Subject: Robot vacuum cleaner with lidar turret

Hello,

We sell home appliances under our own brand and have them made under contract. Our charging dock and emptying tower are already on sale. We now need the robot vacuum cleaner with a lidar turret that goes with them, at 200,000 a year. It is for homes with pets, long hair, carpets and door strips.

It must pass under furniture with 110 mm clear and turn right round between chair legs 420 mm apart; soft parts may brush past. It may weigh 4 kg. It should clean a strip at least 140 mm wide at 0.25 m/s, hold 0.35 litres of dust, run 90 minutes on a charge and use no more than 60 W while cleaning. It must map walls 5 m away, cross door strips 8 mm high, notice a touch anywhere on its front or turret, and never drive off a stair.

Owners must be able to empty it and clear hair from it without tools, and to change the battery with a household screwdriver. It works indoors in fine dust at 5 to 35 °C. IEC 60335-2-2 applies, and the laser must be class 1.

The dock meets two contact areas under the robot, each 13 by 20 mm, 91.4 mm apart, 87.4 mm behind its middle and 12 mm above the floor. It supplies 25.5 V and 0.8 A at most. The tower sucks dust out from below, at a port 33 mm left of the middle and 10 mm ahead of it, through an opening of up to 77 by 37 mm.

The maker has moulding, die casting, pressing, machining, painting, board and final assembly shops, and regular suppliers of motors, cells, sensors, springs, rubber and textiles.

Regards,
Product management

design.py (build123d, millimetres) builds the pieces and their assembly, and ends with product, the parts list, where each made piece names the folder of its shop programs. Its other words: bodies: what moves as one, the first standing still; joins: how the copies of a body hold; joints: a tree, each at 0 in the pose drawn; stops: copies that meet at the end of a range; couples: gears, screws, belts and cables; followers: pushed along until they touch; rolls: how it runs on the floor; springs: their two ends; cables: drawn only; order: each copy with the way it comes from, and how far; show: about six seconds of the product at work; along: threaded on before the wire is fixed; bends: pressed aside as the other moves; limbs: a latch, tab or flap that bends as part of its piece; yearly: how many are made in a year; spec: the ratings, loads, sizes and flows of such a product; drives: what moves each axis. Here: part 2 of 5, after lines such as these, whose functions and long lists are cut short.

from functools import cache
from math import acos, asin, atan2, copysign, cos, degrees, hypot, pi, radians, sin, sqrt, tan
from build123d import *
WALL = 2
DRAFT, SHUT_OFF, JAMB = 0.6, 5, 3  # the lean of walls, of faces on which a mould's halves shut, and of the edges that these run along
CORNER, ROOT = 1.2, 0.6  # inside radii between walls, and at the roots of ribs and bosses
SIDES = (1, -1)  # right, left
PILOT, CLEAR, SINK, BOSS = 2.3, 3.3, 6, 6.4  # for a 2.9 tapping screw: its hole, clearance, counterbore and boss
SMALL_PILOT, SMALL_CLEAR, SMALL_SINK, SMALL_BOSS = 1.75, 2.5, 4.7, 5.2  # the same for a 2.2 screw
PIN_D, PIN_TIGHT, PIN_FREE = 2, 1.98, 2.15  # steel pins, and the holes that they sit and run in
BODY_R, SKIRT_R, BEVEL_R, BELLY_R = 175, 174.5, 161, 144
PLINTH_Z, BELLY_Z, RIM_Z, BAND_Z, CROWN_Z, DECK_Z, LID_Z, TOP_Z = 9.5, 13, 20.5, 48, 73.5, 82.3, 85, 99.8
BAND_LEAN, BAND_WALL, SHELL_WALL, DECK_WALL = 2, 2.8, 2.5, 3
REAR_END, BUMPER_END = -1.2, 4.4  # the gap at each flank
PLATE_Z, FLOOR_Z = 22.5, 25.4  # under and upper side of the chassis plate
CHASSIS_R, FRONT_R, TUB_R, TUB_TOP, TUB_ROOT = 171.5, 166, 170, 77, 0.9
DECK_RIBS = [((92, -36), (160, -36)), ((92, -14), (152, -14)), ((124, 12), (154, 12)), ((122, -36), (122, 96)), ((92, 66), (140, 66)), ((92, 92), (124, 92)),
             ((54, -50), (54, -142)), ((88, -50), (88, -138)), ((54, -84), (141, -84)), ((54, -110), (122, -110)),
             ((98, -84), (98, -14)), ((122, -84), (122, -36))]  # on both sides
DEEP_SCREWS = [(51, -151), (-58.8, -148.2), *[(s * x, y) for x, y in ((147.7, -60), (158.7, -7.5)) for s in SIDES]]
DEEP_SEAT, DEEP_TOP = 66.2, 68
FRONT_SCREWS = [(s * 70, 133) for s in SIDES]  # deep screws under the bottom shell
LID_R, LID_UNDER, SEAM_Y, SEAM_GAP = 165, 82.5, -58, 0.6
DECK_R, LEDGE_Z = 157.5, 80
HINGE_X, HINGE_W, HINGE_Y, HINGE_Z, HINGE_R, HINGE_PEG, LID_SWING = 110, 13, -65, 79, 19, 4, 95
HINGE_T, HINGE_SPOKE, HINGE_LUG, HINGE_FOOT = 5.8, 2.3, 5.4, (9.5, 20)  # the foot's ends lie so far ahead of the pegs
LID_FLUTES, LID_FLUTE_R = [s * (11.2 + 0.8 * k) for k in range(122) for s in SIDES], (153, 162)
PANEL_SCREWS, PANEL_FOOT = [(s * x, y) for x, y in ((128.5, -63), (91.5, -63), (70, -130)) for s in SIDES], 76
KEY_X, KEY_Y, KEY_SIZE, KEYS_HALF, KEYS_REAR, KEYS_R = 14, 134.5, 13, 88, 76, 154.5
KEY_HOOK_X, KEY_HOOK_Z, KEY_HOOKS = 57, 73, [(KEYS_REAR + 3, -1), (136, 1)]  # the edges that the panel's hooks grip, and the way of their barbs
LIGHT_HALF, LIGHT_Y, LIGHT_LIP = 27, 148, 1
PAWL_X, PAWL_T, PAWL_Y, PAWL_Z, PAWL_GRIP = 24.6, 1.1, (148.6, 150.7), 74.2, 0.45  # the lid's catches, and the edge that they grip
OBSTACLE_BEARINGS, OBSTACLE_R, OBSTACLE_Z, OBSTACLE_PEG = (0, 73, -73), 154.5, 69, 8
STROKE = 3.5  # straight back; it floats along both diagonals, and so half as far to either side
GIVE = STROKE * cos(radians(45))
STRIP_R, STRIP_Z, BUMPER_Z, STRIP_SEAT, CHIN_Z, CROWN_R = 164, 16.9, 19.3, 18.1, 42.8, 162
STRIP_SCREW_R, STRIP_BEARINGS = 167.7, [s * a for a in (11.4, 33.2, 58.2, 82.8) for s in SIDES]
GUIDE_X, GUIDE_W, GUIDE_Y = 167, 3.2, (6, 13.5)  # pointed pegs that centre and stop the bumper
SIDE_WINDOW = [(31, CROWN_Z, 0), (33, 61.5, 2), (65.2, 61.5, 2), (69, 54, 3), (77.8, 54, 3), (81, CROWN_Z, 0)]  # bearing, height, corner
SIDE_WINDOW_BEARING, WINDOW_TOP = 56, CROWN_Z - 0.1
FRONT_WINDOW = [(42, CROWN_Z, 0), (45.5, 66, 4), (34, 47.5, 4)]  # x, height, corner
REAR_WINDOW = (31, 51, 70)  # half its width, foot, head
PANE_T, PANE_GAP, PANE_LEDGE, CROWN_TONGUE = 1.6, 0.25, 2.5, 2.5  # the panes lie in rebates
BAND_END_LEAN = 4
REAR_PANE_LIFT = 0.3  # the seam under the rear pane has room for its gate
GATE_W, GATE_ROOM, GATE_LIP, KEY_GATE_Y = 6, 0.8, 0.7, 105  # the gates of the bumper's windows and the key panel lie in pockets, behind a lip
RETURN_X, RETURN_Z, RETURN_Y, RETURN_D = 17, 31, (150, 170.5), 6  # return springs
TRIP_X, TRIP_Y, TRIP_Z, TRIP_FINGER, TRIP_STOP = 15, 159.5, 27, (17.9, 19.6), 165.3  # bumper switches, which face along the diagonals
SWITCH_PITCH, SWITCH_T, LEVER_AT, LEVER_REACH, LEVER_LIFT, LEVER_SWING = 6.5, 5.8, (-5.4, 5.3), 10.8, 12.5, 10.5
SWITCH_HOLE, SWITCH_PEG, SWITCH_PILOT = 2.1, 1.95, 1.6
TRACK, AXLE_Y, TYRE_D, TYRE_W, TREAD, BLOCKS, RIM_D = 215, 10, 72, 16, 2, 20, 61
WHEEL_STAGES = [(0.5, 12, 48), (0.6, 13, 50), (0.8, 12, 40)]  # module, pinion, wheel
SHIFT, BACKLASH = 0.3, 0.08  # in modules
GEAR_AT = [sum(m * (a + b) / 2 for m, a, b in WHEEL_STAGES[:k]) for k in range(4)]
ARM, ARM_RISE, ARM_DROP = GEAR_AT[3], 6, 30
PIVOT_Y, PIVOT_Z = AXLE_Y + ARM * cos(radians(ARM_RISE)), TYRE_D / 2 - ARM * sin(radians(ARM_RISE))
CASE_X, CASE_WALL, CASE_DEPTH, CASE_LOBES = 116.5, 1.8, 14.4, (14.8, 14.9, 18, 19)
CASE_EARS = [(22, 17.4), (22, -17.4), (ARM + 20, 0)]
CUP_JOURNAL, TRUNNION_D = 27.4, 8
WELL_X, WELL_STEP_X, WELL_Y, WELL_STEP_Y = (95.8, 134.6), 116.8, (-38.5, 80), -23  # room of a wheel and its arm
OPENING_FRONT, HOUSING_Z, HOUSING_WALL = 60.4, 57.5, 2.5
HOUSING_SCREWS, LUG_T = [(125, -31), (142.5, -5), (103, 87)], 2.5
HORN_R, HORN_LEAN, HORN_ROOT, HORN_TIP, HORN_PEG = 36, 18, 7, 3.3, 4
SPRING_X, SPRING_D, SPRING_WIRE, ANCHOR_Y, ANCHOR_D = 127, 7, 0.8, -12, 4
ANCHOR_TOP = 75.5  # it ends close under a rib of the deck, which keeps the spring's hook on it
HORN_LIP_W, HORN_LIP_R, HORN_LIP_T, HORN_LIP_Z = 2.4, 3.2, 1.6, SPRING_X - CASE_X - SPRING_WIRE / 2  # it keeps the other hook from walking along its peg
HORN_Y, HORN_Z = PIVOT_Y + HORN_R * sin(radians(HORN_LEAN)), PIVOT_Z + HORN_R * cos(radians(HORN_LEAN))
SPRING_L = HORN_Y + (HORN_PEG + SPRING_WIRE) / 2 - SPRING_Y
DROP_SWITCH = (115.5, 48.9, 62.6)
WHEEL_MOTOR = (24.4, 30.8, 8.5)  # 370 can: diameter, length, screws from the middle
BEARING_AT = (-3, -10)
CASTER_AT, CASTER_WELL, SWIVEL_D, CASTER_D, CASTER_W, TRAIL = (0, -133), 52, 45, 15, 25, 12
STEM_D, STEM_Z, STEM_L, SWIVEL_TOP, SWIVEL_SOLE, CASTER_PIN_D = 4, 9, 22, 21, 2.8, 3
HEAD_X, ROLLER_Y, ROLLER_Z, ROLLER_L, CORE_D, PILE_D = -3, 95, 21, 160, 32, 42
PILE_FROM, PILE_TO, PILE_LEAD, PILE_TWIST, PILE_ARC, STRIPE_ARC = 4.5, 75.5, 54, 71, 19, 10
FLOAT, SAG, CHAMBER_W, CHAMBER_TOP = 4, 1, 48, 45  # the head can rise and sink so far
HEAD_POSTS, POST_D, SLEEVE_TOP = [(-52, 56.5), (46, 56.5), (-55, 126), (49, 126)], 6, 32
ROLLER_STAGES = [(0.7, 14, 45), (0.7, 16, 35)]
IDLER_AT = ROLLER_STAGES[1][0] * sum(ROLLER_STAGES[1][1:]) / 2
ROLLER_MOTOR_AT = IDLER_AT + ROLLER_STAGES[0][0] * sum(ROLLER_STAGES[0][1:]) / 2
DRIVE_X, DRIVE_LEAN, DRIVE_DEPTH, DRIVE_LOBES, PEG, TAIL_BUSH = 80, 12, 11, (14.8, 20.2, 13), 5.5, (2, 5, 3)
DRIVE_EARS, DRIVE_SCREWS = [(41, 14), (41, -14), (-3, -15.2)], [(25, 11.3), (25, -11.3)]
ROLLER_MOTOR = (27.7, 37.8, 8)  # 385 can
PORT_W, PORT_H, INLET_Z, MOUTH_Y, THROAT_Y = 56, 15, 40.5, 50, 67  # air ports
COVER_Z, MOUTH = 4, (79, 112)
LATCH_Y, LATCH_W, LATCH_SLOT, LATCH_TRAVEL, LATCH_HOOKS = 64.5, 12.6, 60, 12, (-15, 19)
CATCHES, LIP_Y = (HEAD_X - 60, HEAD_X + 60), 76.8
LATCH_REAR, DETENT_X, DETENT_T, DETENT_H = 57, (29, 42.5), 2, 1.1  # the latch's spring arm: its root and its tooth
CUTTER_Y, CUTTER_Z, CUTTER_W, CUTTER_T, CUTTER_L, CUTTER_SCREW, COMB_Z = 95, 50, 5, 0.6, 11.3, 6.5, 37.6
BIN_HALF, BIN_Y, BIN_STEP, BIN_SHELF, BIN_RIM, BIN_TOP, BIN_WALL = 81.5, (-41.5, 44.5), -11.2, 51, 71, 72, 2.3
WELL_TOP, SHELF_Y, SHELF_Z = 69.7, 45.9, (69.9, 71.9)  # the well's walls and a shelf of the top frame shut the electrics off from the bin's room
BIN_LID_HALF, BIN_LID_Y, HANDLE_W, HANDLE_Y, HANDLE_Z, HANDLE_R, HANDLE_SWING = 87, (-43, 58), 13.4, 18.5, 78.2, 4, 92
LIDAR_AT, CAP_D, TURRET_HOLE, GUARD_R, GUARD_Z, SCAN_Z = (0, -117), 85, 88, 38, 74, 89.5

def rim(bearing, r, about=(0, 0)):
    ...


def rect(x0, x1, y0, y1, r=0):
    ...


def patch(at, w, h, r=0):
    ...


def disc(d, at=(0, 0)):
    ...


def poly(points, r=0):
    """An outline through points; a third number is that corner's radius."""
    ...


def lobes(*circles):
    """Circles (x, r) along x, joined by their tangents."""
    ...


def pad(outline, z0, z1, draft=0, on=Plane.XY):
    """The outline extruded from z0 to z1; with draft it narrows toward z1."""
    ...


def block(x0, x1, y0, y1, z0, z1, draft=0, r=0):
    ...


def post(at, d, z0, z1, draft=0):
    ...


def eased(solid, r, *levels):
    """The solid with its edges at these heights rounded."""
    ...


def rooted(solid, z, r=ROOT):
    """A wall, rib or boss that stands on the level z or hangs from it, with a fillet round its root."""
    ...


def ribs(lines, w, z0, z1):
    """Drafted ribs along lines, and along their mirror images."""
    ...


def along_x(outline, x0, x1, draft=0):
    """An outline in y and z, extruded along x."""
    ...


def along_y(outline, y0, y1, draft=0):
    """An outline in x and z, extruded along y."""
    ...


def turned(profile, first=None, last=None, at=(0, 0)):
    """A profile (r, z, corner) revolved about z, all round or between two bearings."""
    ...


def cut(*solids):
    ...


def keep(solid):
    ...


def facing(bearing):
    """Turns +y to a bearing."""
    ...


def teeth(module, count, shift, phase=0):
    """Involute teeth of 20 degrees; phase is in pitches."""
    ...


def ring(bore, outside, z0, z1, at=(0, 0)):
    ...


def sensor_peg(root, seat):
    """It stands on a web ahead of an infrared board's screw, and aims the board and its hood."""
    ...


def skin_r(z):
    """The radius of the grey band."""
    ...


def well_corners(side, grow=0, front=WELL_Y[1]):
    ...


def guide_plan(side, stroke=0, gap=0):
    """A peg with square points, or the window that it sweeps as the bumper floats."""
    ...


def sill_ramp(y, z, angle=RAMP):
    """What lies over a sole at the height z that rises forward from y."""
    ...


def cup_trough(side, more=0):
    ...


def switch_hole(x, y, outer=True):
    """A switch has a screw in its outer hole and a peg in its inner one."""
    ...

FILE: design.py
# Top frame, lid and panels
def key_plan(inset=0):
    with BuildSketch() as plan:
        add(disc(2 * (KEYS_R - inset)) & rect(inset - KEYS_HALF, KEYS_HALF - inset, KEYS_REAR + inset, 190))
        fillet(plan.vertices().filter_by(lambda v: abs(v.X) > 60), 14 - inset)
        add(rect(-LIGHT_HALF - 2.5 - inset, LIGHT_HALF + 2.5 + inset, LIGHT_Y - 2.5 - inset / 2, 190), mode=Mode.SUBTRACT)
    return plan.sketch


def band_solid(deck, foot=BAND_Z):
    """The grey band with the deck on it as a solid, or the room under a deck of some thickness."""
    wall = BAND_WALL if deck else 0
    return turned([(0, foot), (skin_r(foot) - wall, foot), (skin_r(DECK_Z - deck) - wall, DECK_Z - deck, 3.2 - wall), (0, DECK_Z - deck)])


def band_room(depth=BAND_WALL, foot=BAND_Z - 30, head=CROWN_Z + 30):
    """What lies some depth under the band's skin."""
    return turned([(0, foot), (skin_r(foot) - depth, foot), (skin_r(head) - depth, head), (0, head)])


def rebate(opening, *side):
    """A window's seat in the band: a recess for the pane, and an opening that leaves a ledge behind it."""
    return (opening(*side, PANE_GAP) - band_room(PANE_T)) + opening(*side, -PANE_LEDGE)


def rear_window_opening(gap=0, lift=0):
    half, foot, head = REAR_WINDOW
    return along_y(rect(-half - gap, half + gap, foot - gap + lift, head + gap, 4 + gap), -167, -200)


def hinge_grooves():
    return [along_x(rect(HINGE_Y - 2.1, HINGE_Y + 2.1, HINGE_Z - 2.1, 95, 2.05), s * HINGE_X - 11, s * HINGE_X + 11) for s in SIDES]


def deck_sinks():
    return [post(at, 6, PANEL_FOOT, DECK_Z + 1, -1) for at in PANEL_SCREWS]


def bin_opening(grow=0):
    return rect(-BIN_LID_HALF - grow, BIN_LID_HALF + grow, BIN_LID_Y[0] - grow, BIN_LID_Y[1] + grow, 9 + grow)


def bin_shaft():
    return pad(bin_opening(0.5), SHELF_Z[1], DECK_Z, -DRAFT)


def key_gate_pocket():
    return block(KEYS_HALF - 4, KEYS_HALF + GATE_ROOM, KEY_GATE_Y - GATE_W / 2 - 1, KEY_GATE_Y + GATE_W / 2 + 1, DECK_Z - GATE_LIP, DECK_Z - 6, -SHUT_OFF)


def make_top_frame():
    under, seat, front = DECK_Z - DECK_WALL, DECK_Z - WALL, block(-190, 190, REAR_END, 190, 0, 100)
    eyes = [rim(a, OBSTACLE_R) for a in OBSTACLE_BEARINGS]
    with BuildPart() as frame:
        add(band_solid(0))
        cut(band_solid(DECK_WALL), front - post((0, 0), 2 * DECK_R, 0, 100))
        add(ring(2 * DECK_R - 4, 2 * FRONT_R, LEDGE_Z - WALL, LEDGE_Z) & front)  # ledge that the bumper's crown slides on
        add([*[block(s * (DECK_R - 2), s * FRONT_R, REAR_END - WALL, REAR_END, LEDGE_Z - WALL, under) for s in SIDES], *ribs(DECK_RIBS, 1.7, under, under - 3.3)])
        add(pad(disc(2 * DECK_R - 2) & rect(-KEYS_HALF - WALL, KEYS_HALF + WALL, KEYS_REAR - WALL, 190), seat - 2.3, under))
        add([rooted(pad(bin_opening(2.6), under, BIN_TOP + 1, DRAFT), under, CORNER), pad(bin_opening(2.6), under, SHELF_Z[0], DRAFT) & block(-100, 100, SHELF_Y, 100, 0, 100)])
        add([block(s * HINGE_X - 12.8, s * HINGE_X + 12.8, HINGE_Y - 4, HINGE_Y + 4, under, HINGE_Z - 4, 1) for s in SIDES])
        add([*[rooted(post(at, 7, under, DEEP_TOP, 1), under) for at in DEEP_SCREWS], *[rooted(post(at, 9.6, under, PANEL_FOOT - 1.8, 1), under) for at in PANEL_SCREWS]])
        add([*[post(at, 7, under, DEEP_TOP, 1) for at in FRONT_SCREWS], *[post(at, BOSS, under, OBSTACLE_Z, 1) for at in eyes],
             *[Pos(*at) * facing(a) * sensor_peg(under, OBSTACLE_Z) for at, a in zip(eyes, OBSTACLE_BEARINGS)]])
        cut(pad(key_plan(), seat, DECK_Z), pad(key_plan(3) - [disc(11, at) for at in FRONT_SCREWS], seat - 3, DECK_Z), key_gate_pocket())
        cut(block(-LIGHT_HALF - 0.6, LIGHT_HALF + 0.6, LIGHT_Y - 0.6, 190, LEDGE_Z, DECK_Z), block(-PAWL_X, PAWL_X, 140, LIGHT_Y + 2.9, 70, seat))  # light guide
        add([block(s * PAWL_X, s * (PAWL_X + 1.8), PAWL_Y[0] - 1.5, PAWL_Y[1] + 1.5, LEDGE_Z - 1, PAWL_Z) for s in SIDES])
        add([block(s * KEY_HOOK_X - 4.5, s * KEY_HOOK_X + 4.5, y, y + k * reach, seat, foot) for s in SIDES for y, k in KEY_HOOKS for reach, foot in ((1.8, KEY_HOOK_Z), (7, seat - 2.3))])
        cut(bin_shaft(), post(LIDAR_AT, TURRET_HOLE, under, DECK_Z))
        cut(*[block(s * HINGE_X - 6.8, s * HINGE_X + 6.8, HINGE_Y - 7.5, HINGE_Y + HINGE_R + 1.5, 70, DECK_Z) for s in SIDES], *hinge_grooves())
        cut(*[block(s * 86, s * 90.2, HANDLE_Y + 2, HANDLE_Y + 12, seat, DECK_Z) for s in SIDES])  # nail notches beside the bin's handle
        cut(rebate(rear_window_opening), *deck_sinks())
        cut(*[post(at, PILOT, DEEP_TOP, under - 1) for at in DEEP_SCREWS + FRONT_SCREWS], *[post(at, PILOT, OBSTACLE_Z, LEDGE_Z - 2) for at in eyes],
            *[post(at, SMALL_CLEAR + 0.5, 70, DECK_Z) for at in PANEL_SCREWS])
    return frame.part


def top_disc(r=LID_R):
    return turned([(0, LID_UNDER), (r, LID_UNDER), (r - 0.1, LID_Z, 1.2), (0, LID_Z)])


def light_seat(gap=0):
    return block(-LIGHT_HALF - gap, LIGHT_HALF + gap, LIGHT_Y - gap, 190, LID_UNDER - 5, LID_UNDER + 1.1, r=2) + (
        block(-LIGHT_HALF - gap, LIGHT_HALF + gap, 150, 190, LID_UNDER, LID_Z + 1) - post((0, 0), 2 * (LID_R - 2.5 - gap), 0, 100))


LID_EDGE = SEAM_Y + SEAM_GAP / 2


def make_lid():
    with BuildPart() as lid:
        add(top_disc())
        keep(along_x(poly([(LID_EDGE, LID_Z + 1), (LID_EDGE, LID_Z - 0.6), (LID_EDGE + 1.6, LID_UNDER), (190, LID_UNDER), (190, LID_Z + 1)]), -190, 190))
        cut(light_seat(0.05))
        cut(*[pad(patch((s * KEY_X, KEY_Y), KEY_SIZE + 2, KEY_SIZE + 2, 3), LID_UNDER, LID_UNDER + 0.6) for s in SIDES])  # thinner over the touch keys
        cut(*[block(s * (HINGE_X - HINGE_W / 2 - 0.1), s * (HINGE_X + HINGE_W / 2 + 0.1), HINGE_Y + HINGE_FOOT[0] - 0.1, HINGE_Y + HINGE_FOOT[1] + 0.1, LID_UNDER, LID_UNDER + 0.3) for s in SIDES])
        flute = block(-0.5, 0.5, *LID_FLUTE_R, LID_UNDER, LID_UNDER + 0.25)
        cut(*[facing(a) * flute for a in LID_FLUTES])  # fine ribbing under the rim
    return lid.part


def make_light_guide():
    with BuildPart() as guide:
        add(top_disc(LID_R + LIGHT_LIP) & light_seat())  # a finger lifts the lid by its lip
        add(block(-LIGHT_HALF + 1, LIGHT_HALF - 1, LIGHT_Y + 0.5, LIGHT_Y + 7, LID_UNDER, LEDGE_Z + 0.6, 3, 1))
        add(block(-22, 22, LIGHT_Y + 0.7, LIGHT_Y + 2.5, LEDGE_Z + 1, 77.4, 1))  # foot before the lamps
        flank, back = tan(radians(35)), -0.2 - PAWL_T  # the two pawls let go at about 6 N
        pawl = [(back, 8), (-0.2, 8), (-0.2, 0.2 / flank - 0.05), (PAWL_GRIP, -PAWL_GRIP / flank - 0.05), (PAWL_GRIP, -1), (-0.6, -2.7), (back + 0.1, -2.7)]
        add([along_y(poly([(s * (PAWL_X + x), PAWL_Z + z) for x, z in pawl]), *PAWL_Y) for s in SIDES])
        with BuildSketch(Plane.XY.offset(LEDGE_Z + 0.6)):  # flutes that spread the light
            with Locations((0, LIGHT_Y + 4.7)), GridLocations(3, 0, 16, 1):
                Rectangle(1.4, 3)
        extrude(amount=0.4, mode=Mode.SUBTRACT)
    return guide.part


def make_lid_hinge():
    """A goose neck about z; x is forward and y up. The lug on its neck meets the underside of the deck when the lid is open."""
    reach, rise = SEAM_Y - SEAM_GAP / 2 - HINGE_Y, LID_UNDER - HINGE_Z
    spoke = degrees(atan2(rise, reach) - asin(HINGE_SPOKE / hypot(reach, rise))) - LID_SWING - 3
    with BuildPart() as hinge:
        with BuildSketch() as neck:
            add((disc(2 * HINGE_R) - disc(2 * (HINGE_R - HINGE_T))) & poly([(0, 0), rim(90 + LID_SWING + 14, 40), (40, -40), (40, rise), (5, rise)]))
            add((Rot(0, 0, spoke) * rect(0, HINGE_R + 1, -HINGE_SPOKE, HINGE_SPOKE)) & disc(2 * HINGE_R))
            Circle(HINGE_SPOKE + 0.2)
            add(Rot(0, 0, -LID_SWING) * rect(HINGE_R - 3, HINGE_R + HINGE_LUG, -4.5, DECK_Z - DECK_WALL - HINGE_Z - 0.01))
            add(rect(*HINGE_FOOT, rise - 1.2, rise + 0.3))  # foot in the lid
            for r, corners, radius in ((HINGE_R - HINGE_T, 3, 1.6), (HINGE_R, 2, 0.9)):  # where foot, spoke and lug meet the neck
                fillet(neck.vertices().filter_by(lambda v: abs(hypot(v.X, v.Y) - r) < 0.01).sort_by(Axis.X)[-corners:], radius)
        add([pad(neck.sketch, 0, s * HINGE_W / 2, DRAFT) for s in SIDES])
        with BuildSketch() as cores:  # neck and spoke are cored out from both sides
            add((disc(2 * HINGE_R - HINGE_T + 1.8) - disc(2 * HINGE_R - HINGE_T - 1.8)) & poly([(0, 0), rim(90 + LID_SWING + 7, 40), (40, -40), (40, rise - 2)]))
            add(Rot(0, 0, spoke) * rect(4, HINGE_R - HINGE_T / 2, -0.8, 0.8))
        cut(*[pad(cores.sketch, s * HINGE_W / 2, s * 1.5, 1) for s in SIDES])
        add([post((0, 0), HINGE_PEG, s * (HINGE_W / 2 - 0.5), s * 10.5, DRAFT) for s in SIDES])
    return hinge.part


def make_rear_panel():
    with BuildPart() as panel:
        add(top_disc())
        cut(block(-190, 190, SEAM_Y - SEAM_GAP / 2, 190, 0, 100), post(LIDAR_AT, TURRET_HOLE, 0, 100))
        add([post(at, SMALL_BOSS, LID_UNDER, PANEL_FOOT, 1) for at in PANEL_SCREWS])
        add([pad(patch((s * HINGE_X + k * 9, HINGE_Y), 3.2, 3.8), LID_UNDER, HINGE_Z + 2.1) for s in SIDES for k in SIDES])  # they close the hinges' cradles
        cut(*[post(at, SMALL_PILOT, PANEL_FOOT, LID_UNDER) for at in PANEL_SCREWS])
    return panel.part


def make_key_panel():
    with BuildPart() as panel:
        add(pad(key_plan(0.25), DECK_Z - WALL, DECK_Z))
        for s in SIDES:
            at = (s * KEY_X, KEY_Y)
            cut(pad(patch(at, KEY_SIZE + 0.6, KEY_SIZE + 0.6, 3) - patch(at, KEY_SIZE - 0.6, KEY_SIZE - 0.6, 2.4), DECK_Z - 0.3, DECK_Z))
            hook = [(-1.5, DECK_Z - 1), (-0.1, DECK_Z - 1), (-0.15, KEY_HOOK_Z - 0.05), (0.5, KEY_HOOK_Z - 0.05), (0.5, KEY_HOOK_Z - 0.6), (-0.4, KEY_HOOK_Z - 2.4), (-1.3, KEY_HOOK_Z - 2.4)]
            add([along_x(poly([(edge + k * y, z) for y, z in hook]), s * KEY_HOOK_X - 3.5, s * KEY_HOOK_X + 3.5) for edge, k in KEY_HOOKS])
    return panel.part


def band_wall(head=WINDOW_TOP, t=BAND_WALL, foot=BAND_Z - 8):
    return turned([(skin_r(foot) - t, foot), (skin_r(foot), foot), (skin_r(head), head), (skin_r(head) - t, head)])

def make_rear_window():
    with BuildPart() as window:
        add(band_wall(t=PANE_T))
        keep(rear_window_opening(lift=REAR_PANE_LIFT))
    return window.part


# Bumper
def front_half():
    """Its rear face has draft away from the foot of the band."""
    return along_x(poly([(190, STRIP_Z), (BUMPER_END + 0.3, STRIP_Z), (BUMPER_END, BAND_Z), (BUMPER_END + 0.4, LID_Z), (190, LID_Z)]), -190, 190)


def chin():
    """Where the grey band dips under the front window."""
    return along_y(poly([(-43.5, BAND_Z + 1), (-37, CHIN_Z, 4), (37, CHIN_Z, 4), (43.5, BAND_Z + 1)]), 150, 190)


def tongue(z, first, last, gap=0):
    """A step in the inner half of the wall that sets one ring of the bumper on the next."""
    inner = skin_r(z) - BAND_WALL - 10 * gap
    section = [(inner, z - gap), (skin_r(z) - 1.5 + gap, z - gap), (skin_r(z) - 1.6 + gap, z + 2.5 + gap), (inner + 0.03, z + 2.5 + gap)]
    return [turned(section, *sorted((s * (first - gap), s * (last + gap)))) for s in SIDES]


def grown(corners, gap):
    """A window's outline (x, z, corner), grown by a gap at all its edges but the top one."""
    spots = [Vector(x, z) for x, z, r in corners]
    sense = copysign(1, sum(a.cross(b).Z for a, b in zip(spots, [*spots[1:], spots[0]])))
    normals = [(b - a).normalized().rotate(Axis.Z, -90 * sense) for a, b in zip(spots, [*spots[1:], spots[0]])]
    moved = []
    for k, (spot, (x, z, r)) in enumerate(zip(spots, corners)):
        before, after = normals[k - 1], normals[k]
        shift = (before + after) * gap / (1 + before.dot(after)) if r else Vector(gap / (before if k else after).X, 0)
        moved.append((x + shift.X, z + shift.Y, r and max(r + gap, 1)))
    return poly(moved)


def side_window_opening(side, gap=0):
    corners = [(side * BODY_R * sin(radians(a - SIDE_WINDOW_BEARING)), z, r) for a, z, r in SIDE_WINDOW]
    return facing(side * SIDE_WINDOW_BEARING) * along_y(grown(corners, gap), 140, 190)


def front_window_opening(gap=0):
    return along_y(grown([(s * x, z, r) for s in SIDES for x, z, r in FRONT_WINDOW[::s]], gap), 150, 190)


def crown_tongue(gap=0):
    """It sets the crown on the band, and backs the panes' upper edges."""
    inner, outer, foot = skin_r(CROWN_Z) - BAND_WALL - 10 * gap, skin_r(CROWN_Z) - PANE_T + gap, CROWN_Z - CROWN_TONGUE - gap
    return turned([(inner, CROWN_Z), (outer, CROWN_Z), (outer - 0.04, foot), (inner + 0.09, foot)], -86 - gap, 86 + gap)


def band_rebate(opening, *side):
    """In the bumper the ledge ends under the crown's tongue, which takes its place."""
    return rebate(opening, *side) + (opening(*side, PANE_GAP) & block(-190, 190, 0, 190, CROWN_Z - CROWN_TONGUE - 0.05, 100))


def end_relief(r, z0, z1, lean):
    """The ends of the bumper's rings are thinned from inside, from nothing at z0 to most at z1, so that their inner edges lean."""
    cone = turned([(0, z0), (r, z0), (r + abs(z1 - z0) * tan(radians(lean)), z1), (0, z1)])
    return cone & block(-190, 190, -190, BUMPER_END + 4, z1, z0, 1)


def bumper_end_relief():
    return end_relief(SKIRT_R - BAND_WALL, BUMPER_Z, BAND_Z, JAMB)


def band_end_relief(head=CROWN_Z, foot=BAND_Z):
    return end_relief(skin_r(head) - BAND_WALL, head, foot, BAND_END_LEAN)


def crown_end_relief():
    return band_end_relief(DECK_Z - BAND_WALL, CROWN_Z)


def spring_peg(side):
    return along_y(disc(4.4, (side * RETURN_X, RETURN_Z)), RETURN_Y[1] + 1, RETURN_Y[1] - 3, 3)


def bumper_reliefs():
    """Room under the springs' pegs."""
    seats = block(-30, 30, 160, RETURN_Y[1] + 0.35, BUMPER_Z, RETURN_Z, 1)
    return [block(s * (RETURN_X - 2.9), s * (RETURN_X + 2.9), 166, 175, BUMPER_Z, RETURN_Z, JAMB) & seats for s in SIDES]


def make_bumper():
    inner = SKIRT_R - BAND_WALL
    with BuildPart() as bumper:
        add(turned([(inner, BUMPER_Z), (SKIRT_R, BUMPER_Z), (BODY_R, BAND_Z), (BODY_R - BAND_WALL, BAND_Z)]) & front_half())
        cut(chin(), bumper_end_relief())
        add(tongue(BAND_Z, 17, 86))
        for a in STRIP_BEARINGS:
            add(facing(a) * pad(disc(5.6, (0, STRIP_SCREW_R)) + rect(-0.8, 0.8, STRIP_SCREW_R, inner + 1), BUMPER_Z, 26.6, DRAFT))
        for s in SIDES:  # seats of the return springs, and fingers that press the switches
            add([block(s * RETURN_X - 3.5, s * RETURN_X + 3.5, RETURN_Y[1], 172.4, BUMPER_Z, RETURN_Z + 4, DRAFT),
                 facing(s * 45) * block(-s * TRIP_FINGER[0], -s * TRIP_FINGER[1], TRIP_STOP + GIVE, 172, BUMPER_Z, TRIP_Z + SWITCH_T, DRAFT)])
        cut(*bumper_reliefs())
        add([spring_peg(s) for s in SIDES])
        cut(*[post(rim(a, STRIP_SCREW_R), SMALL_PILOT, BUMPER_Z, 27) for a in STRIP_BEARINGS])
    return bumper.part


def make_bumper_band():
    with BuildPart() as band:
        add(band_wall(CROWN_Z) & (block(-190, 190, 0, 190, BAND_Z, 100) + chin()))
        keep(front_half())
        cut(*tongue(BAND_Z, 17, 86, 0.05), crown_tongue(0.05), band_end_relief())
        cut(band_rebate(front_window_opening), *[band_rebate(side_window_opening, s) for s in SIDES])
    return band.part


def make_bumper_crown():
    with BuildPart() as crown:
        add(band_solid(0, CROWN_Z) & front_half())
        cut(band_solid(WALL + 0.15, CROWN_Z - 1), post((0, 0), 2 * CROWN_R, 0, 100), crown_end_relief())
        add(crown_tongue())
        lip = skin_r(CROWN_Z) - GATE_LIP
        pocket = block(-GATE_W / 2 - 1, GATE_W / 2 + 1, lip - 4, lip, CROWN_Z + GATE_ROOM, CROWN_Z - 3, -DRAFT)
        cut(*[facing(k * SIDE_WINDOW_BEARING) * pocket for k in (-1, 0, 1)])  # over the panes' gates
    return crown.part


def make_bumper_strip():
    with BuildPart() as strip:
        add(turned([(STRIP_R, STRIP_Z, 0.6), (SKIRT_R - 0.1, STRIP_Z, 1.8), (SKIRT_R, BUMPER_Z), (STRIP_R, BUMPER_Z)]) & block(-190, 190, BUMPER_END, 190, 0, 30))
        add([block(s * (GUIDE_X - 5), s * GUIDE_X, BUMPER_END, GUIDE_Y[1] + STROKE + 1, BUMPER_Z, STRIP_Z, 1, 1) for s in SIDES])
        cut(*[post(rim(a, STRIP_SCREW_R), SMALL_SINK, 0, STRIP_SEAT) for a in STRIP_BEARINGS])
        cut(*[post(rim(a, STRIP_SCREW_R), SMALL_CLEAR, 0, 30) for a in STRIP_BEARINGS])
        cut(*[pad(guide_plan(s, STROKE, 0.03), 0, 30) for s in SIDES])
    return strip.part


def make_front_window():
    with BuildPart() as window:
        add(band_wall(t=PANE_T))
        keep(front_window_opening())
        cut(along_y(rect(-27, 27, 59.3, 60.7, 0.6), 160, 190) - Pos(0, -0.5, 0) * band_solid(0))  # line over the sensors
    return window.part


def side_window(side):
    with BuildPart() as window:
        add(band_wall(t=PANE_T))
        keep(side_window_opening(side))
    return window.part


def make_right_window():
    return side_window(1)


def make_left_window():
    with BuildPart() as window:
        add(mirror(side_window(1), Plane.YZ, mode=Mode.PRIVATE))
    return window.part


# Wheel modules. In an arm's own frame z is the pivot and points outward, and x points to the axle.
def arm_place(side):
    return Plane((side * CASE_X, PIVOT_Y, PIVOT_Z), (0, -cos(radians(ARM_RISE)), sin(radians(ARM_RISE))), (side, 0, 0)).location


def case_plan(inset=0):
    return lobes(*[(x, r - inset) for x, r in zip(GEAR_AT, CASE_LOBES)])


def case_room():
    return eased(pad(case_plan(CASE_WALL), CASE_DEPTH, CASE_WALL, DRAFT), CASE_WALL / 2, CASE_WALL)


def cup_room():
    return eased(post((0, 0), WHEEL_MOTOR[0] + 0.2, 0, WELL_X[0] - CASE_X - 2.3, -DRAFT), CASE_WALL / 2, 0)


def make_gear_case():
    shoulder = WELL_X[0] - CASE_X + 0.25
    with BuildPart() as case:
        with BuildSketch() as plan:
            add(case_plan() + [disc(SMALL_BOSS, at) for at in CASE_EARS])
            fillet([corner for at in CASE_EARS for corner in plan.vertices().sort_by_distance((*at, 0))[:3] if corner.distance_to(case_plan()) < 0.001], ROOT)
        add(pad(plan.sketch, CASE_DEPTH, 0, DRAFT))
        cut(case_room())
        cup = rooted(post((0, 0), 2 * CASE_LOBES[0] - 0.7, 0, shoulder, 0.7), 0, CASE_WALL / 2) & pad(case_plan(), CASE_DEPTH, shoulder, DRAFT)
        add([cup, post((0, 0), 2 * CASE_LOBES[0] - 0.7, 0, shoulder, 0.7), post((0, 0), CUP_JOURNAL, shoulder, shoulder - 2.55, 0.7)])  # motor cup, the inner journal
        add([rooted(post((ARM, 0), 16.8, 0, BEARING_AT[1], 1), 0, CASE_WALL / 2), *[post((x, 0), 4.6, CASE_WALL, 2.85) for x in GEAR_AT[1:3]]])
        cut(cup_room(), post((0, 0), 6.5, 0, CASE_WALL), *[post((0, s * WHEEL_MOTOR[2]), 2.8, 0, CASE_WALL) for s in SIDES])
        cut(turned([(0, -11), (6.8, -11), (6.8, BEARING_AT[1]), (6.48, BEARING_AT[1] + 0.4), (6.48, BEARING_AT[1] + 5), (5.6, BEARING_AT[1] + 5), (5.6, BEARING_AT[0]),
                    (6.48, BEARING_AT[0]), (6.48, CASE_WALL - 0.4), (6.8, CASE_WALL), (0, CASE_WALL)], at=(ARM, 0)))
        cut(*[post((x, 0), PIN_TIGHT, 0.7, 3) for x in GEAR_AT[1:3]], *[post(at, SMALL_PILOT, CASE_DEPTH, CASE_DEPTH - 6.5) for at in CASE_EARS])
    return case.part


def horn_place():
    return Rot(0, 0, ARM_RISE - HORN_LEAN - 90)


def horn_notch():
    """The lip's face and the hook's seat are moulded through it."""
    top = CASE_DEPTH + WALL
    notch = block(HORN_R - HORN_LIP_W / 2, HORN_R + HORN_LIP_W / 2, -HORN_LIP_R - 0.8, -1.2, HORN_LIP_Z, top, -JAMB)
    return horn_place() * (notch - post((HORN_R, 0), HORN_PEG - 0.2, HORN_LIP_Z, top, DRAFT))


def gear_cover():
    top, horn = CASE_DEPTH + WALL, horn_place()
    with BuildPart() as cover:
        add(pad(case_plan() + [disc(SMALL_BOSS, at) for at in CASE_EARS] + horn * lobes((0, HORN_ROOT), (HORN_R, HORN_TIP)), CASE_DEPTH, top))
        add([post((0, 0), 12, top, WELL_X[1] - CASE_X - 0.25), post((0, 0), TRUNNION_D, top, top + 4.5),
             horn * post((HORN_R, 0), HORN_PEG, CASE_DEPTH, 2.5, 0.5),
             horn * block(HORN_R - HORN_LIP_W / 2, HORN_R + HORN_LIP_W / 2, -HORN_LIP_R, 0, HORN_LIP_Z, HORN_LIP_Z - HORN_LIP_T, JAMB),
             horn * block(5, HORN_R, -0.8, 0.8, top, top + 1.1),
             *[post((x, 0), 4.6, CASE_DEPTH - 0.85, top + 1.1) for x in GEAR_AT[1:3]],
             post((ARM, 0), 16, top, top + 0.8, 30)])
        add(pad((case_plan(CASE_WALL + 0.05) - case_plan(CASE_WALL + 1.05)) & (rect(-20, 0, -20, 20) + rect(ARM, ARM + 20, -20, 20)), CASE_DEPTH, CASE_DEPTH - 1))  # register
        cut(post((0, 0), 4.4, CASE_DEPTH, top + 2.8), *[post((x, 0), PIN_D + 0.04, CASE_DEPTH - 1, top + 0.4) for x in GEAR_AT[1:3]])
        cut(horn_notch(), *[post(at, SMALL_CLEAR, CASE_DEPTH, top) for at in CASE_EARS])
        cut(*[post(at, SMALL_BOSS + 0.2, top - 0.8, top + 1) for at in CASE_EARS])
    return cover.part


def make_right_gear_cover():
    return gear_cover()


def make_left_gear_cover():
    with BuildPart() as cover:
        add(mirror(gear_cover(), Plane.XZ, mode=Mode.PRIVATE))
    return cover.part


def pinion(stage, z0, z1, shaft):
    with BuildPart() as gear:
        add(pad(teeth(*stage[:2], SHIFT), z0, z1))
        cut(turned([(0, z0), (shaft / 2 + 0.25, z0), (shaft / 2 - 0.03, z0 + 0.3), (shaft / 2 - 0.03, z1), (0, z1)]))
    return gear.part


def make_wheel_pinion():
    return pinion(WHEEL_STAGES[0], 2.6, 7.6, 2)


def make_first_gear():
    (m1, _, wheel), (m2, small, _) = WHEEL_STAGES[:2]
    with BuildPart() as gear:
        add([pad(teeth(m1, wheel, -SHIFT, 0.5), 3, 7), pad(teeth(m2, small, SHIFT), 7, 13.4)])
        cut(ring(7, m1 * wheel - 4.6, 3, 5), post((0, 0), PIN_FREE, 0, 20))
    return gear.part


def make_second_gear():
    (m2, _, wheel), (m3, small, _) = WHEEL_STAGES[1:]
    with BuildPart() as gear:
        add([pad(teeth(m2, wheel, -SHIFT, 0.5), 9.4, 13.4), pad(teeth(m3, small, SHIFT), 3, 9.4)])
        cut(ring(7, m2 * wheel - 5.2, 11.4, 13.4), post((0, 0), PIN_FREE, 0, 20))
    return gear.part


def make_axle_gear():
    m3, _, wheel = WHEEL_STAGES[2]
    with BuildPart() as gear:
        add([pad(teeth(m3, wheel, -SHIFT, 0.5), 2.8, 8.8), post((0, 0), 8.2, BEARING_AT[0] + 5, 2.8)])
        cut(ring(11, m3 * wheel - 6.4, 2.8, 4.6), ring(11, m3 * wheel - 6.4, 7, 8.8), post((0, 0), 5.92, 0, 20))
    return gear.part


AXLE_PROFILE = [(0, -16.5), (2.2, -16.5), (2.5, -16.2), (2.5, -10.4), (3, -9.9), (3, 8.8), (4.4, 8.8), (4.4, 10.3), (4.1, 10.6), (0, 10.6)]


def make_axle():
    with BuildPart() as axle:
        add(turned(AXLE_PROFILE))  # knurled under the gear and the wheel
    return axle.part


WHEEL_INNER = TRACK / 2 - TYRE_W / 2 - CASE_X


def make_wheel():
    z0, z1, r = WHEEL_INNER, WHEEL_INNER + TYRE_W, RIM_D / 2
    with BuildPart() as wheel:
        add(turned([(2.475, z0), (5, z0), (5, z0 + 1), (r - 4, z0 + 1), (r - 3, z0), (r, z0), (r - 0.15, z1), (r - 2, z1), (r - 2.3, z0 + 3, CORNER), (5.2, z0 + 3, CORNER),
                    (5, BEARING_AT[1] - 0.6), (4.1, BEARING_AT[1] - 0.6), (4.1, BEARING_AT[1]), (3.1, BEARING_AT[1]), (2.475, BEARING_AT[1] - 0.7)]))
        add(rooted(pad(disc(21) - disc(18.2), z0 + 3, z0 + 12, DRAFT), z0 + 3))  # labyrinth round the bearings
        rib = rooted(block(10, r - 1.5, -0.7, 0.7, z0 + 3, z0 + 9, DRAFT), z0 + 3)
        add([Rot(0, 0, a) * rib for a in range(0, 360, 60)])
    return wheel.part


def make_tyre():
    z0, z1, r, pitch = WHEEL_INNER, WHEEL_INNER + TYRE_W, TYRE_D / 2, 360 / BLOCKS
    with BuildPart() as tyre:
        add(post((0, 0), TYRE_D - 2 * TREAD, z0, z1))
        for row, edge in enumerate((z0, z1)):
            with BuildSketch(Plane.XY.offset((z0 + z1) / 2)):
                with PolarLocations(0, BLOCKS, start_angle=90 - ARM_RISE + row * pitch / 2):
                    add(poly([(r - 3, -3.9), (r + 0.5, -2.2), (r + 0.5, 2.2), (r - 3, 3.9)]))
                Circle(r, mode=Mode.INTERSECT)
            extrude(amount=edge - (z0 + z1) / 2)
        cut(turned([(0, z0), (RIM_D / 2, z0), (RIM_D / 2 - 0.15, z1), (0, z1)]))
    return tyre.part


def housing_body(t):
    """The right wheel housing as a solid shrunk by t: a box with an arch over the tyre."""
    grow, roof, r = HOUSING_WALL - t, HOUSING_Z - t, CORNER if t else HOUSING_WALL
    arch_d, cheek = TYRE_D + 3 + 2 * grow, WELL_STEP_X + grow - (roof - FLOOR_Z) * tan(radians(DRAFT))
    with BuildSketch() as side:
        add([disc(arch_d, (AXLE_Y, TYRE_D / 2)) & rect(-50, 90, roof - 5, 80), rect(AXLE_Y - 40, AXLE_Y + 40, roof - 5, roof)])
        fillet(side.vertices().group_by(Axis.Y)[1].sort_by(Axis.X)[1:-1], HOUSING_WALL)
    arch = (along_x(side.sketch, 0, 150) & block(WELL_X[0] - grow, WELL_STEP_X + grow, -50, 90, FLOOR_Z, 80, DRAFT)).solid()
    arch = arch.fillet(r, arch.edges().filter_by(lambda edge: edge.bounding_box().min.Z > roof - 0.01 and edge.bounding_box().size.X < 1))
    body = eased(pad(poly(well_corners(1, grow), r + 0.5), FLOOR_Z, roof, DRAFT), r, roof) + arch
    cove = rooted(block(cheek - 5, cheek, -50, 90, roof, 80, DRAFT), roof, CORNER) & along_x(disc(arch_d - 2 * r - 0.4, (AXLE_Y, TYRE_D / 2)), 0, 150)  # at the foot of the arch's cheek
    return body if t else body + cove


def housing_notches():
    """The upper halves of the arm's two bearings, which sit on the chassis's saddles."""
    return [cup_trough(1, 3) + block(WELL_X[0] - 6, WELL_X[0] + 3.5, PIVOT_Y - 15.7, PIVOT_Y + 15.7, PIVOT_Z, 20, -JAMB),
            along_x(disc(TRUNNION_D + 0.3, (PIVOT_Y, PIVOT_Z)), 130, 140) + block(130, 140, PIVOT_Y - 6.7, PIVOT_Y + 6.7, PIVOT_Z, 20, -JAMB)]


def housing_core():
    """The room in the right wheel housing, which reaches out through its half bearings with leaning ends."""
    between = block(WELL_X[0] - HOUSING_WALL - 2, WELL_X[1] + HOUSING_WALL + 2, 0, 120, FLOOR_Z, HOUSING_Z, SHUT_OFF)
    return housing_body(HOUSING_WALL) + [notch & between for notch in housing_notches()]


def wheel_housing():
    lean = radians(ARM_DROP - HORN_LEAN) - asin((HORN_ROOT - HORN_TIP) / HORN_R)
    stop = PIVOT_Y - (HORN_ROOT + (HOUSING_Z - PIVOT_Z) * sin(lean)) / cos(lean) - 0.03  # the horn meets it as the wheel drops
    x, y, z = DROP_SWITCH
    with BuildPart() as housing:
        add(housing_body(0))
        add([pad(disc(8, at) + rect(*sorted((at[0], to[0])), *sorted((at[1], to[1]))), FLOOR_Z, FLOOR_Z + LUG_T)
             for at, to in zip(HOUSING_SCREWS, [(118, -24), (136, -11), (110, 81)])])
        add([block(x - 6, x + 6, y - 2.5, y + 2.5, HOUSING_Z - 0.5, z, DRAFT), post(switch_hole(x, y, False), SWITCH_PEG, z, z + 3)])
        add([rooted(post((SPRING_X, ANCHOR_Y), ANCHOR_D + 1.4, HOUSING_Z, HORN_Z - 1, 2), HOUSING_Z, CORNER), post((SPRING_X, ANCHOR_Y), ANCHOR_D, HORN_Z - 1, ANCHOR_TOP, DRAFT)])  # the spring hooks over it
        slot = poly([(118, stop), (WELL_X[1] - 0.4, stop), (WELL_X[1] - 0.4, WELL_Y[1] - 0.4, 1.5), (118, WELL_Y[1] - 0.4)])
        cut(housing_body(HOUSING_WALL), pad(slot, 50, 60))
        cut(block(x - 4.2, x + 0.8, y - 0.9, y + 0.9, HOUSING_Z - HOUSING_WALL, z - 1.8, DRAFT), post(switch_hole(x, y), SWITCH_PILOT, z, HOUSING_Z - 0.5))
        cut(*housing_notches(), *[post(at, CLEAR, 20, 30) for at in HOUSING_SCREWS])
    return housing.part


def make_right_wheel_housing():
    return wheel_housing()


def make_left_wheel_housing():
    with BuildPart() as housing:
        add(mirror(wheel_housing(), Plane.YZ, mode=Mode.PRIVATE))
    return housing.part


def make_suspension_spring():
    """Its two hooks stand at right angles."""
    r, wire = (SPRING_D - SPRING_WIRE) / 2, SPRING_WIRE / 2
    with BuildPart() as spring:
        add(ring(2 * (r - wire), SPRING_D, 1.45 * r + wire, SPRING_L - 1.45 * r - wire))
        with Locations(Location((0, 0, r), (90, 0, 0)), Location((0, 0, SPRING_L - r), (0, 90, 0))):
            Torus(r, wire - 0.02)
        keep(post((0, 0), 2 * SPRING_D, 0, SPRING_L))
    return spring.part


RETURN_WIRE = 0.45


def make_return_spring():
    with BuildPart() as spring:
        add(ring(RETURN_D - 2 * RETURN_WIRE, RETURN_D, 0, RETURN_Y[1] - RETURN_Y[0]))
    return spring.part


# Caster; its wheel trails along +y
def swivel_body(t):
    """A bowl with one ramp ahead of its wheel, in which the stem's head lies sunk."""
    r, sole = SWIVEL_D / 2 - t, SWIVEL_SOLE + t
    bowl = turned([(0, sole), (r - 3, sole, 2.6 - t), (r - 0.2, 9), (r, SWIVEL_TOP - 1), (0, SWIVEL_TOP - 1)])
    return bowl & facing(180) * sill_ramp(-5.5, sole)


def caster_keyhole(t=0):
    slot = rect(-CASTER_W / 2 - 0.5 - t, CASTER_W / 2 + 0.5 + t, TRAIL - CASTER_D / 2 - 0.6 - t, SWIVEL_D, 0.8 + t)
    return [eased(pad(plan, roof + t, 0, -DRAFT), ROOT + t / 2, roof + t) for plan, roof in ((disc(12 + 2 * t) + rect(-6 - t, 6 + t, 0, 6), STEM_Z), (slot, 17))]


def make_caster_swivel():
    with BuildPart() as swivel:
        add(swivel_body(0))
        cut(swivel_body(1.8))
        ramp = swivel.faces(Select.LAST).filter_by(GeomType.PLANE).sort_by(lambda face: face.normal_at().Y)[-1]
        fillet(ramp.edges().filter_by(GeomType.LINE, reverse=True), 0.9)
        boss, arch = (solid & swivel_body(0.9) for solid in caster_keyhole(1.6))
        add(boss)
        fillet(swivel.edges(Select.NEW), 0.8)
        add([arch, rooted(post((0, 0), 7.6, STEM_Z + 1.6, SWIVEL_TOP, DRAFT), STEM_Z + 1.6, CORNER)])
        cut(*caster_keyhole(), post((0, 0), STEM_D + 0.12, SWIVEL_TOP, 0, -0.55), caster_pin_hole())
    return swivel.part


def caster_pin_hole():
    return along_x(disc(CASTER_PIN_D - 0.04, (TRAIL, CASTER_D / 2)), -40, 40)


def make_caster_wheel():
    half, r = CASTER_W / 2, CASTER_D / 2
    side = [(CASTER_PIN_D / 2 + 0.08, 2.5), (CASTER_PIN_D / 2 + 0.17, half), (3, half), (3.2, 1), (r - 2.2, 1), (r - 2, half), (r - 0.15, half, 1.2)]
    with BuildPart() as wheel:
        add(turned([*side, (r, 0), *[(p[0], -p[1], *p[2:]) for p in side[::-1]]]))
    return wheel.part


STEM_PROFILE = [(0, -1.4), (2.6, -1.4), (3, -1), (3, 0), (STEM_D / 2, 0), (STEM_D / 2, STEM_L - 0.4), (STEM_D / 2 - 0.4, STEM_L), (0, STEM_L)]


def make_caster_stem():
    with BuildPart() as stem:
        add(turned(STEM_PROFILE))  # knurled where it is pressed into the chassis
    return stem.part


# Roller head
ROLLER_PLACE = Plane((HEAD_X, ROLLER_Y, ROLLER_Z), (0, 0, -1), (1, 0, 0)).location
DRIVE_PLACE = Plane((DRIVE_X, ROLLER_Y, ROLLER_Z), (0, sin(radians(DRIVE_LEAN)), cos(radians(DRIVE_LEAN))), (1, 0, 0)).location
CHAMBER_X, GUARD_X, HOUSING_FOOT = (HEAD_X - ROLLER_L / 2 - 0.4, DRIVE_X - WALL), -90.8, COVER_Z + WALL


def chamber(inside):
    """The chamber and the tunnel for the idle bearing, from outside or inside."""
    t, solids = WALL * inside, []
    for width, top, x0, end in ((CHAMBER_W, CHAMBER_TOP, CHAMBER_X[0] - 2, 1.8), (CORE_D + 4.8, 39.2, GUARD_X - 1.8, 1.6)):
        half, r, flare = width / 2 - t, top - t - FLOOR_Z, (0.2 if inside else -0.2)
        section = poly([(ROLLER_Y - half - flare, HOUSING_FOOT), (ROLLER_Y - half, FLOOR_Z - 0.1), (ROLLER_Y - half, top - t, r), (ROLLER_Y + half, top - t, r),
                        (ROLLER_Y + half, FLOOR_Z - 0.1), (ROLLER_Y + half + flare, HOUSING_FOOT)])
        solid = along_x(section, x0 + end * inside, (DRIVE_X - t + 0.2 * inside) if width == CHAMBER_W else -70)
        ends = block(x0 + end, DRIVE_X - t + 0.2, 0, 190, HOUSING_FOOT, 50, 0.55) if inside else block(x0, 99, 0, 190, FLOOR_Z, 50, DRAFT) + block(x0, 99, 0, 190, FLOOR_Z, 0, DRAFT)
        solids.append((solid & ends).solid())
    arches = lambda edges: edges.filter_by(lambda edge: edge.bounding_box().size.X < 1 and edge.center().Z > HOUSING_FOOT + 1)
    if inside:
        return Part() + [solid.fillet(0.8, arches(solid.edges())) for solid in solids]
    whole = (solids[0] + solids[1]).solid()
    return whole.fillet(WALL / 2, arches(new_edges(*solids, combined=whole)))


def hood(t):
    """The throat's roof slopes down into the chamber."""
    return along_x(poly([(0, 0), (0, 60), (66, 60), (90 + t, 41 + t), (90 + t, 0)]), -60, 60)


def throat(t):
    """The duct from the chamber toward the bin, grown by t."""
    return along_y(patch((HEAD_X, INLET_Z), PORT_W + 2 * t, PORT_H + 2 * t, 2 + t), THROAT_Y, 92, -DRAFT if t else DRAFT) & hood(t)


def rear_notch():
    return block(*CHAMBER_X, ROLLER_Y - CHAMBER_W / 2 - 1, ROLLER_Y - CHAMBER_W / 2 + 3, 0, 13.2)


def catch_windows():
    return [block(x - 5.2, x + 5.2, ROLLER_Y + 20, 140, 10.45, 14) for x in CATCHES]


def drive_holes():
    return [DRIVE_PLACE * post((0, 0), 15.1, -2.5, 30), *[DRIVE_PLACE * post(at, SMALL_PILOT, -6.5, 30) for at in DRIVE_SCREWS]]


def make_roller_housing():
    rear = ROLLER_Y - CHAMBER_W / 2
    with BuildPart() as housing:
        add(chamber(False))
        add(throat(1.7))
        fillet(housing.edges(Select.NEW).sort_by(Axis.Z)[:-1], WALL / 2)
        for at in DRIVE_SCREWS:
            x, y, z = (DRIVE_PLACE * Pos(*at)).position
            add(block(x - 7.7, x + 1, y - 2.6, y + 2.6, 30, z + 2.4, DRAFT) & block(0, x, 0, 190, 0, 60))
        for x, y in HEAD_POSTS:  # lugs that slide on the posts
            root = rear + 1 if y < ROLLER_Y else rear + CHAMBER_W - 1
            add([pad(disc(10, (x, y)) + rect(x - 5, x + 5, y, root), FLOOR_Z, FLOOR_Z + WALL), post((x, y), 9.9, FLOOR_Z, SLEEVE_TOP, 1),
                 block(x - 0.9, x + 0.9, y, root + (3 if y < ROLLER_Y else -3), FLOOR_Z, SLEEVE_TOP - 1, DRAFT)])
        add(block(HEAD_X - 4.2, HEAD_X + 4.2, CUTTER_Y + 1.3, CUTTER_Y + CUTTER_SCREW + 3, 40, CUTTER_Z, 1, 1))
        cut(chamber(True), throat(0), rear_notch(), *catch_windows(), *drive_holes())
        add([block(x - 5, x + 5, rear - 4.5, rear + 1, 13.2, 15) for x in LATCH_HOOKS])  # keepers of the latch
        comb = [patch((HEAD_X + k * (CUTTER_W / 2 + 1.15), CUTTER_Y), 1.8, 9) for k in (-1, 0, 1)]
        add([pad(tooth, CHAMBER_TOP - 1, COMB_Z, DRAFT) for tooth in comb])  # its teeth stand 1.1 proud of the cutter's edge, and keep fingers from it
        cut(*[post(at, POST_D + 0.4, SLEEVE_TOP, 20, -DRAFT) for at in HEAD_POSTS], post((HEAD_X, CUTTER_Y + CUTTER_SCREW), SMALL_PILOT, CUTTER_Z, CHAMBER_TOP - 3),
            pad(patch((HEAD_X, CUTTER_Y), CUTTER_W + 0.4, 1.6), COMB_Z, CUTTER_Z))
    return housing.part


CUTTER_BEND, CUTTER_FOOT, CUTTER_BEVEL = 1, 10, 25


def make_hair_cutter():
    """The blade lies on z = 0 with its edge at the origin, and its foot is bent down."""
    back = CUTTER_L + CUTTER_T
    section = poly([(0, 0), (back - CUTTER_T, 0, CUTTER_BEND), (back - CUTTER_T, -CUTTER_FOOT), (back, -CUTTER_FOOT), (back, CUTTER_T, CUTTER_BEND + CUTTER_T), (CUTTER_T / tan(radians(CUTTER_BEVEL)), CUTTER_T)])
    with BuildPart() as blade:
        add(along_x(section, -CUTTER_W / 2, CUTTER_W / 2))
        cut(along_y(disc(SMALL_CLEAR, (0, CUTTER_T / 2 - CUTTER_SCREW)), 0, 20))
    return blade.part


def drive_plan(inset=0):
    return lobes(*[(x, r - inset) for x, r in zip((0, IDLER_AT, ROLLER_MOTOR_AT), DRIVE_LOBES)])


def drive_room():
    return eased(pad(drive_plan(1.7), DRIVE_DEPTH, WALL, DRAFT), 0.8, WALL)


def make_roller_gear_case():
    with BuildPart() as case:
        add(pad(drive_plan() + [disc(SMALL_BOSS, at) for at in DRIVE_EARS], DRIVE_DEPTH, 0, DRAFT))
        cut(drive_room())
        add([post((0, 0), 15, 0, -WALL), post((IDLER_AT, 0), 4.6, WALL, 2.45)])
        cut(post((0, 0), 11.93, -3, 3), post((IDLER_AT, 0), PIN_TIGHT, 0, 3), post((ROLLER_MOTOR_AT, 0), 10.1, 0, 3),
            *[post((ROLLER_MOTOR_AT, s * ROLLER_MOTOR[2]), 2.8, 0, 3) for s in SIDES], *[post(at, SMALL_CLEAR, 0, 3) for at in DRIVE_SCREWS],
            *[post(at, SMALL_PILOT, DRIVE_DEPTH, DRIVE_DEPTH - 6.5) for at in DRIVE_EARS])
    return case.part


def make_roller_gear_cover():
    top = DRIVE_DEPTH + 1.6
    with BuildPart() as cover:
        add(pad(drive_plan() + [disc(SMALL_BOSS, at) for at in DRIVE_EARS], DRIVE_DEPTH, top))
        add([post((IDLER_AT, 0), 4.6, DRIVE_DEPTH - 0.35, top + 0.4), block(-8.6, -7, -3, 3, DRIVE_DEPTH, 7.15, DRAFT)])  # the rib keeps the peg's gear in its bush
        add(pad((drive_plan(1.75) - drive_plan(2.75)) & (rect(-20, -4, -20, 20) + rect(ROLLER_MOTOR_AT, 60, -20, 20)), DRIVE_DEPTH, DRIVE_DEPTH - 1))
        add(post((0, 0), TAIL_BUSH[1] + 3.2, top, DRIVE_DEPTH + TAIL_BUSH[2], 1))
        cut(post((0, 0), TAIL_BUSH[1] - 0.05, 10, 20), post((IDLER_AT, 0), PIN_D + 0.04, 10, 12.1), *[post(at, SMALL_CLEAR, 10, 20) for at in DRIVE_EARS])
    return cover.part


def make_roller_pinion():
    return pinion(ROLLER_STAGES[0], 6.4, 10.4, 2.3)


def make_roller_idler():
    (m1, _, wheel), (m2, small, _) = ROLLER_STAGES
    with BuildPart() as gear:
        add([pad(teeth(m1, wheel, -SHIFT, 0.5), 7.4, 10.5), pad(teeth(m2, small, SHIFT, 0.5), 2.6, 7.4)])
        cut(ring(7, m1 * wheel - 5.6, 9.2, 10.5), post((0, 0), PIN_FREE, 0, 20))
    return gear.part


def make_peg_gear():
    m2, _, wheel = ROLLER_STAGES[1]
    with BuildPart() as gear:
        add([pad(teeth(m2, wheel, -SHIFT), 2.6, 7), post((0, 0), 11, WALL + 0.1, 2.6), post((0, 0), 7.85, -WALL, 2.6), pad(patch((0, 0), PEG, PEG, 0.6), -WALL, -5.8)])
        cut(post((0, 0), PIN_TIGHT, 7, -WALL), ring(6.4, m2 * wheel - 5.6, 5, 7))  # a pin carries its far side in the cover
    return gear.part


CORE_WALL = 3


def make_roller_core():
    with BuildPart() as core:
        add(ring(CORE_D - 2 * CORE_WALL, CORE_D, WALL - ROLLER_L / 2, ROLLER_L / 2 - WALL))
    return core.part


def roller_cap(hub, depth):
    """An end cap whose outer face lies on z = 0."""
    spigot = CORE_D / 2 - CORE_WALL - 0.03
    return turned([(0, 0), (CORE_D / 2, 0, 0.5), (CORE_D / 2, -WALL), (spigot, -WALL), (spigot - 0.06, -7.5), (spigot - 0.4, -8), (spigot - 1.6, -8), (spigot - 1.7, -WALL, WALL / 2),
                   (hub / 2 + 0.1, -WALL, WALL / 2), (hub / 2, -depth), (0, -depth)])

def make_drive_cap():
    with BuildPart() as cap:
        add(roller_cap(10.6, 6))
        cut(Rot(0, 0, -DRIVE_LEAN) * pad(patch((0, 0), PEG + 0.25, PEG + 0.25, 0.5), 0, -4.2, DRAFT))
    return cap.part


def make_idle_cap():
    with BuildPart() as cap:
        add(roller_cap(8, 9.5))
        cut(post((0, 0), 3.94, 0, -7.6))
    return cap.part


def make_idle_block():
    """It stands on the roller cover; x points down."""
    r, foot = CORE_D / 2 + 0.2, ROLLER_Z - HOUSING_FOOT
    plan = lambda t: (disc(2 * (r - t)) & rect(-20, 0, -20, 20)) + rect(0, foot - t, t - r, r - t)
    with BuildPart() as guard:
        add(pad(plan(0), 4, 0, 1))
        cut(pad(plan(1.8) - disc(11.6), 0, 2.2, 1), turned([(0, 0), (4.3, 0), (3.96, 1.2), (3.96, 4), (0, 4)]))
    return guard.part


def pile(side, offset, arc):
    """A strip that winds from the roller's middle toward one end."""
    start = PILE_LEAD + offset
    wedge = poly([(0, 0), rim(90 - start + arc / 2 - 0.1, 30), rim(90 - start - arc / 2 + 0.1, 30)])
    with BuildPart() as strip:
        section = Pos(0, 0, side * PILE_FROM) * ((disc(PILE_D - 0.2) - disc(CORE_D + 0.06)) & wedge).face()
        add(Solid.extrude_linear_with_rotation(section, (0, 0, side * PILE_FROM), (0, 0, side * (PILE_TO - PILE_FROM)), -side * PILE_TWIST))
    return strip.part


def make_right_pile_strip():
    return pile(1, 0, PILE_ARC)


def make_left_pile_strip():
    return pile(-1, 0, PILE_ARC)


def make_right_fibre_stripe():
    return pile(1, 0, STRIPE_ARC)


def make_left_fibre_stripe():
    return pile(-1, 0, STRIPE_ARC)


def latch_slot(gap=0, left=0):
    return rect(HEAD_X - LATCH_SLOT / 2 + left + gap, HEAD_X + LATCH_SLOT / 2 - gap, LATCH_Y - LATCH_W / 2 + gap, LATCH_Y + LATCH_W / 2 - gap, 3 - gap)


def detent_tooth(x, gap=0):
    """Flanks of 45 degrees: the latch clicks in and out at about 6 N."""
    return poly([(x - DETENT_H - 0.8 - gap, LATCH_REAR + 0.5), (x - 0.3 - gap, LATCH_REAR - DETENT_H, 0.3), (x + 0.3 + gap, LATCH_REAR - DETENT_H, 0.3), (x + DETENT_H + 0.8 + gap, LATCH_REAR + 0.5)])
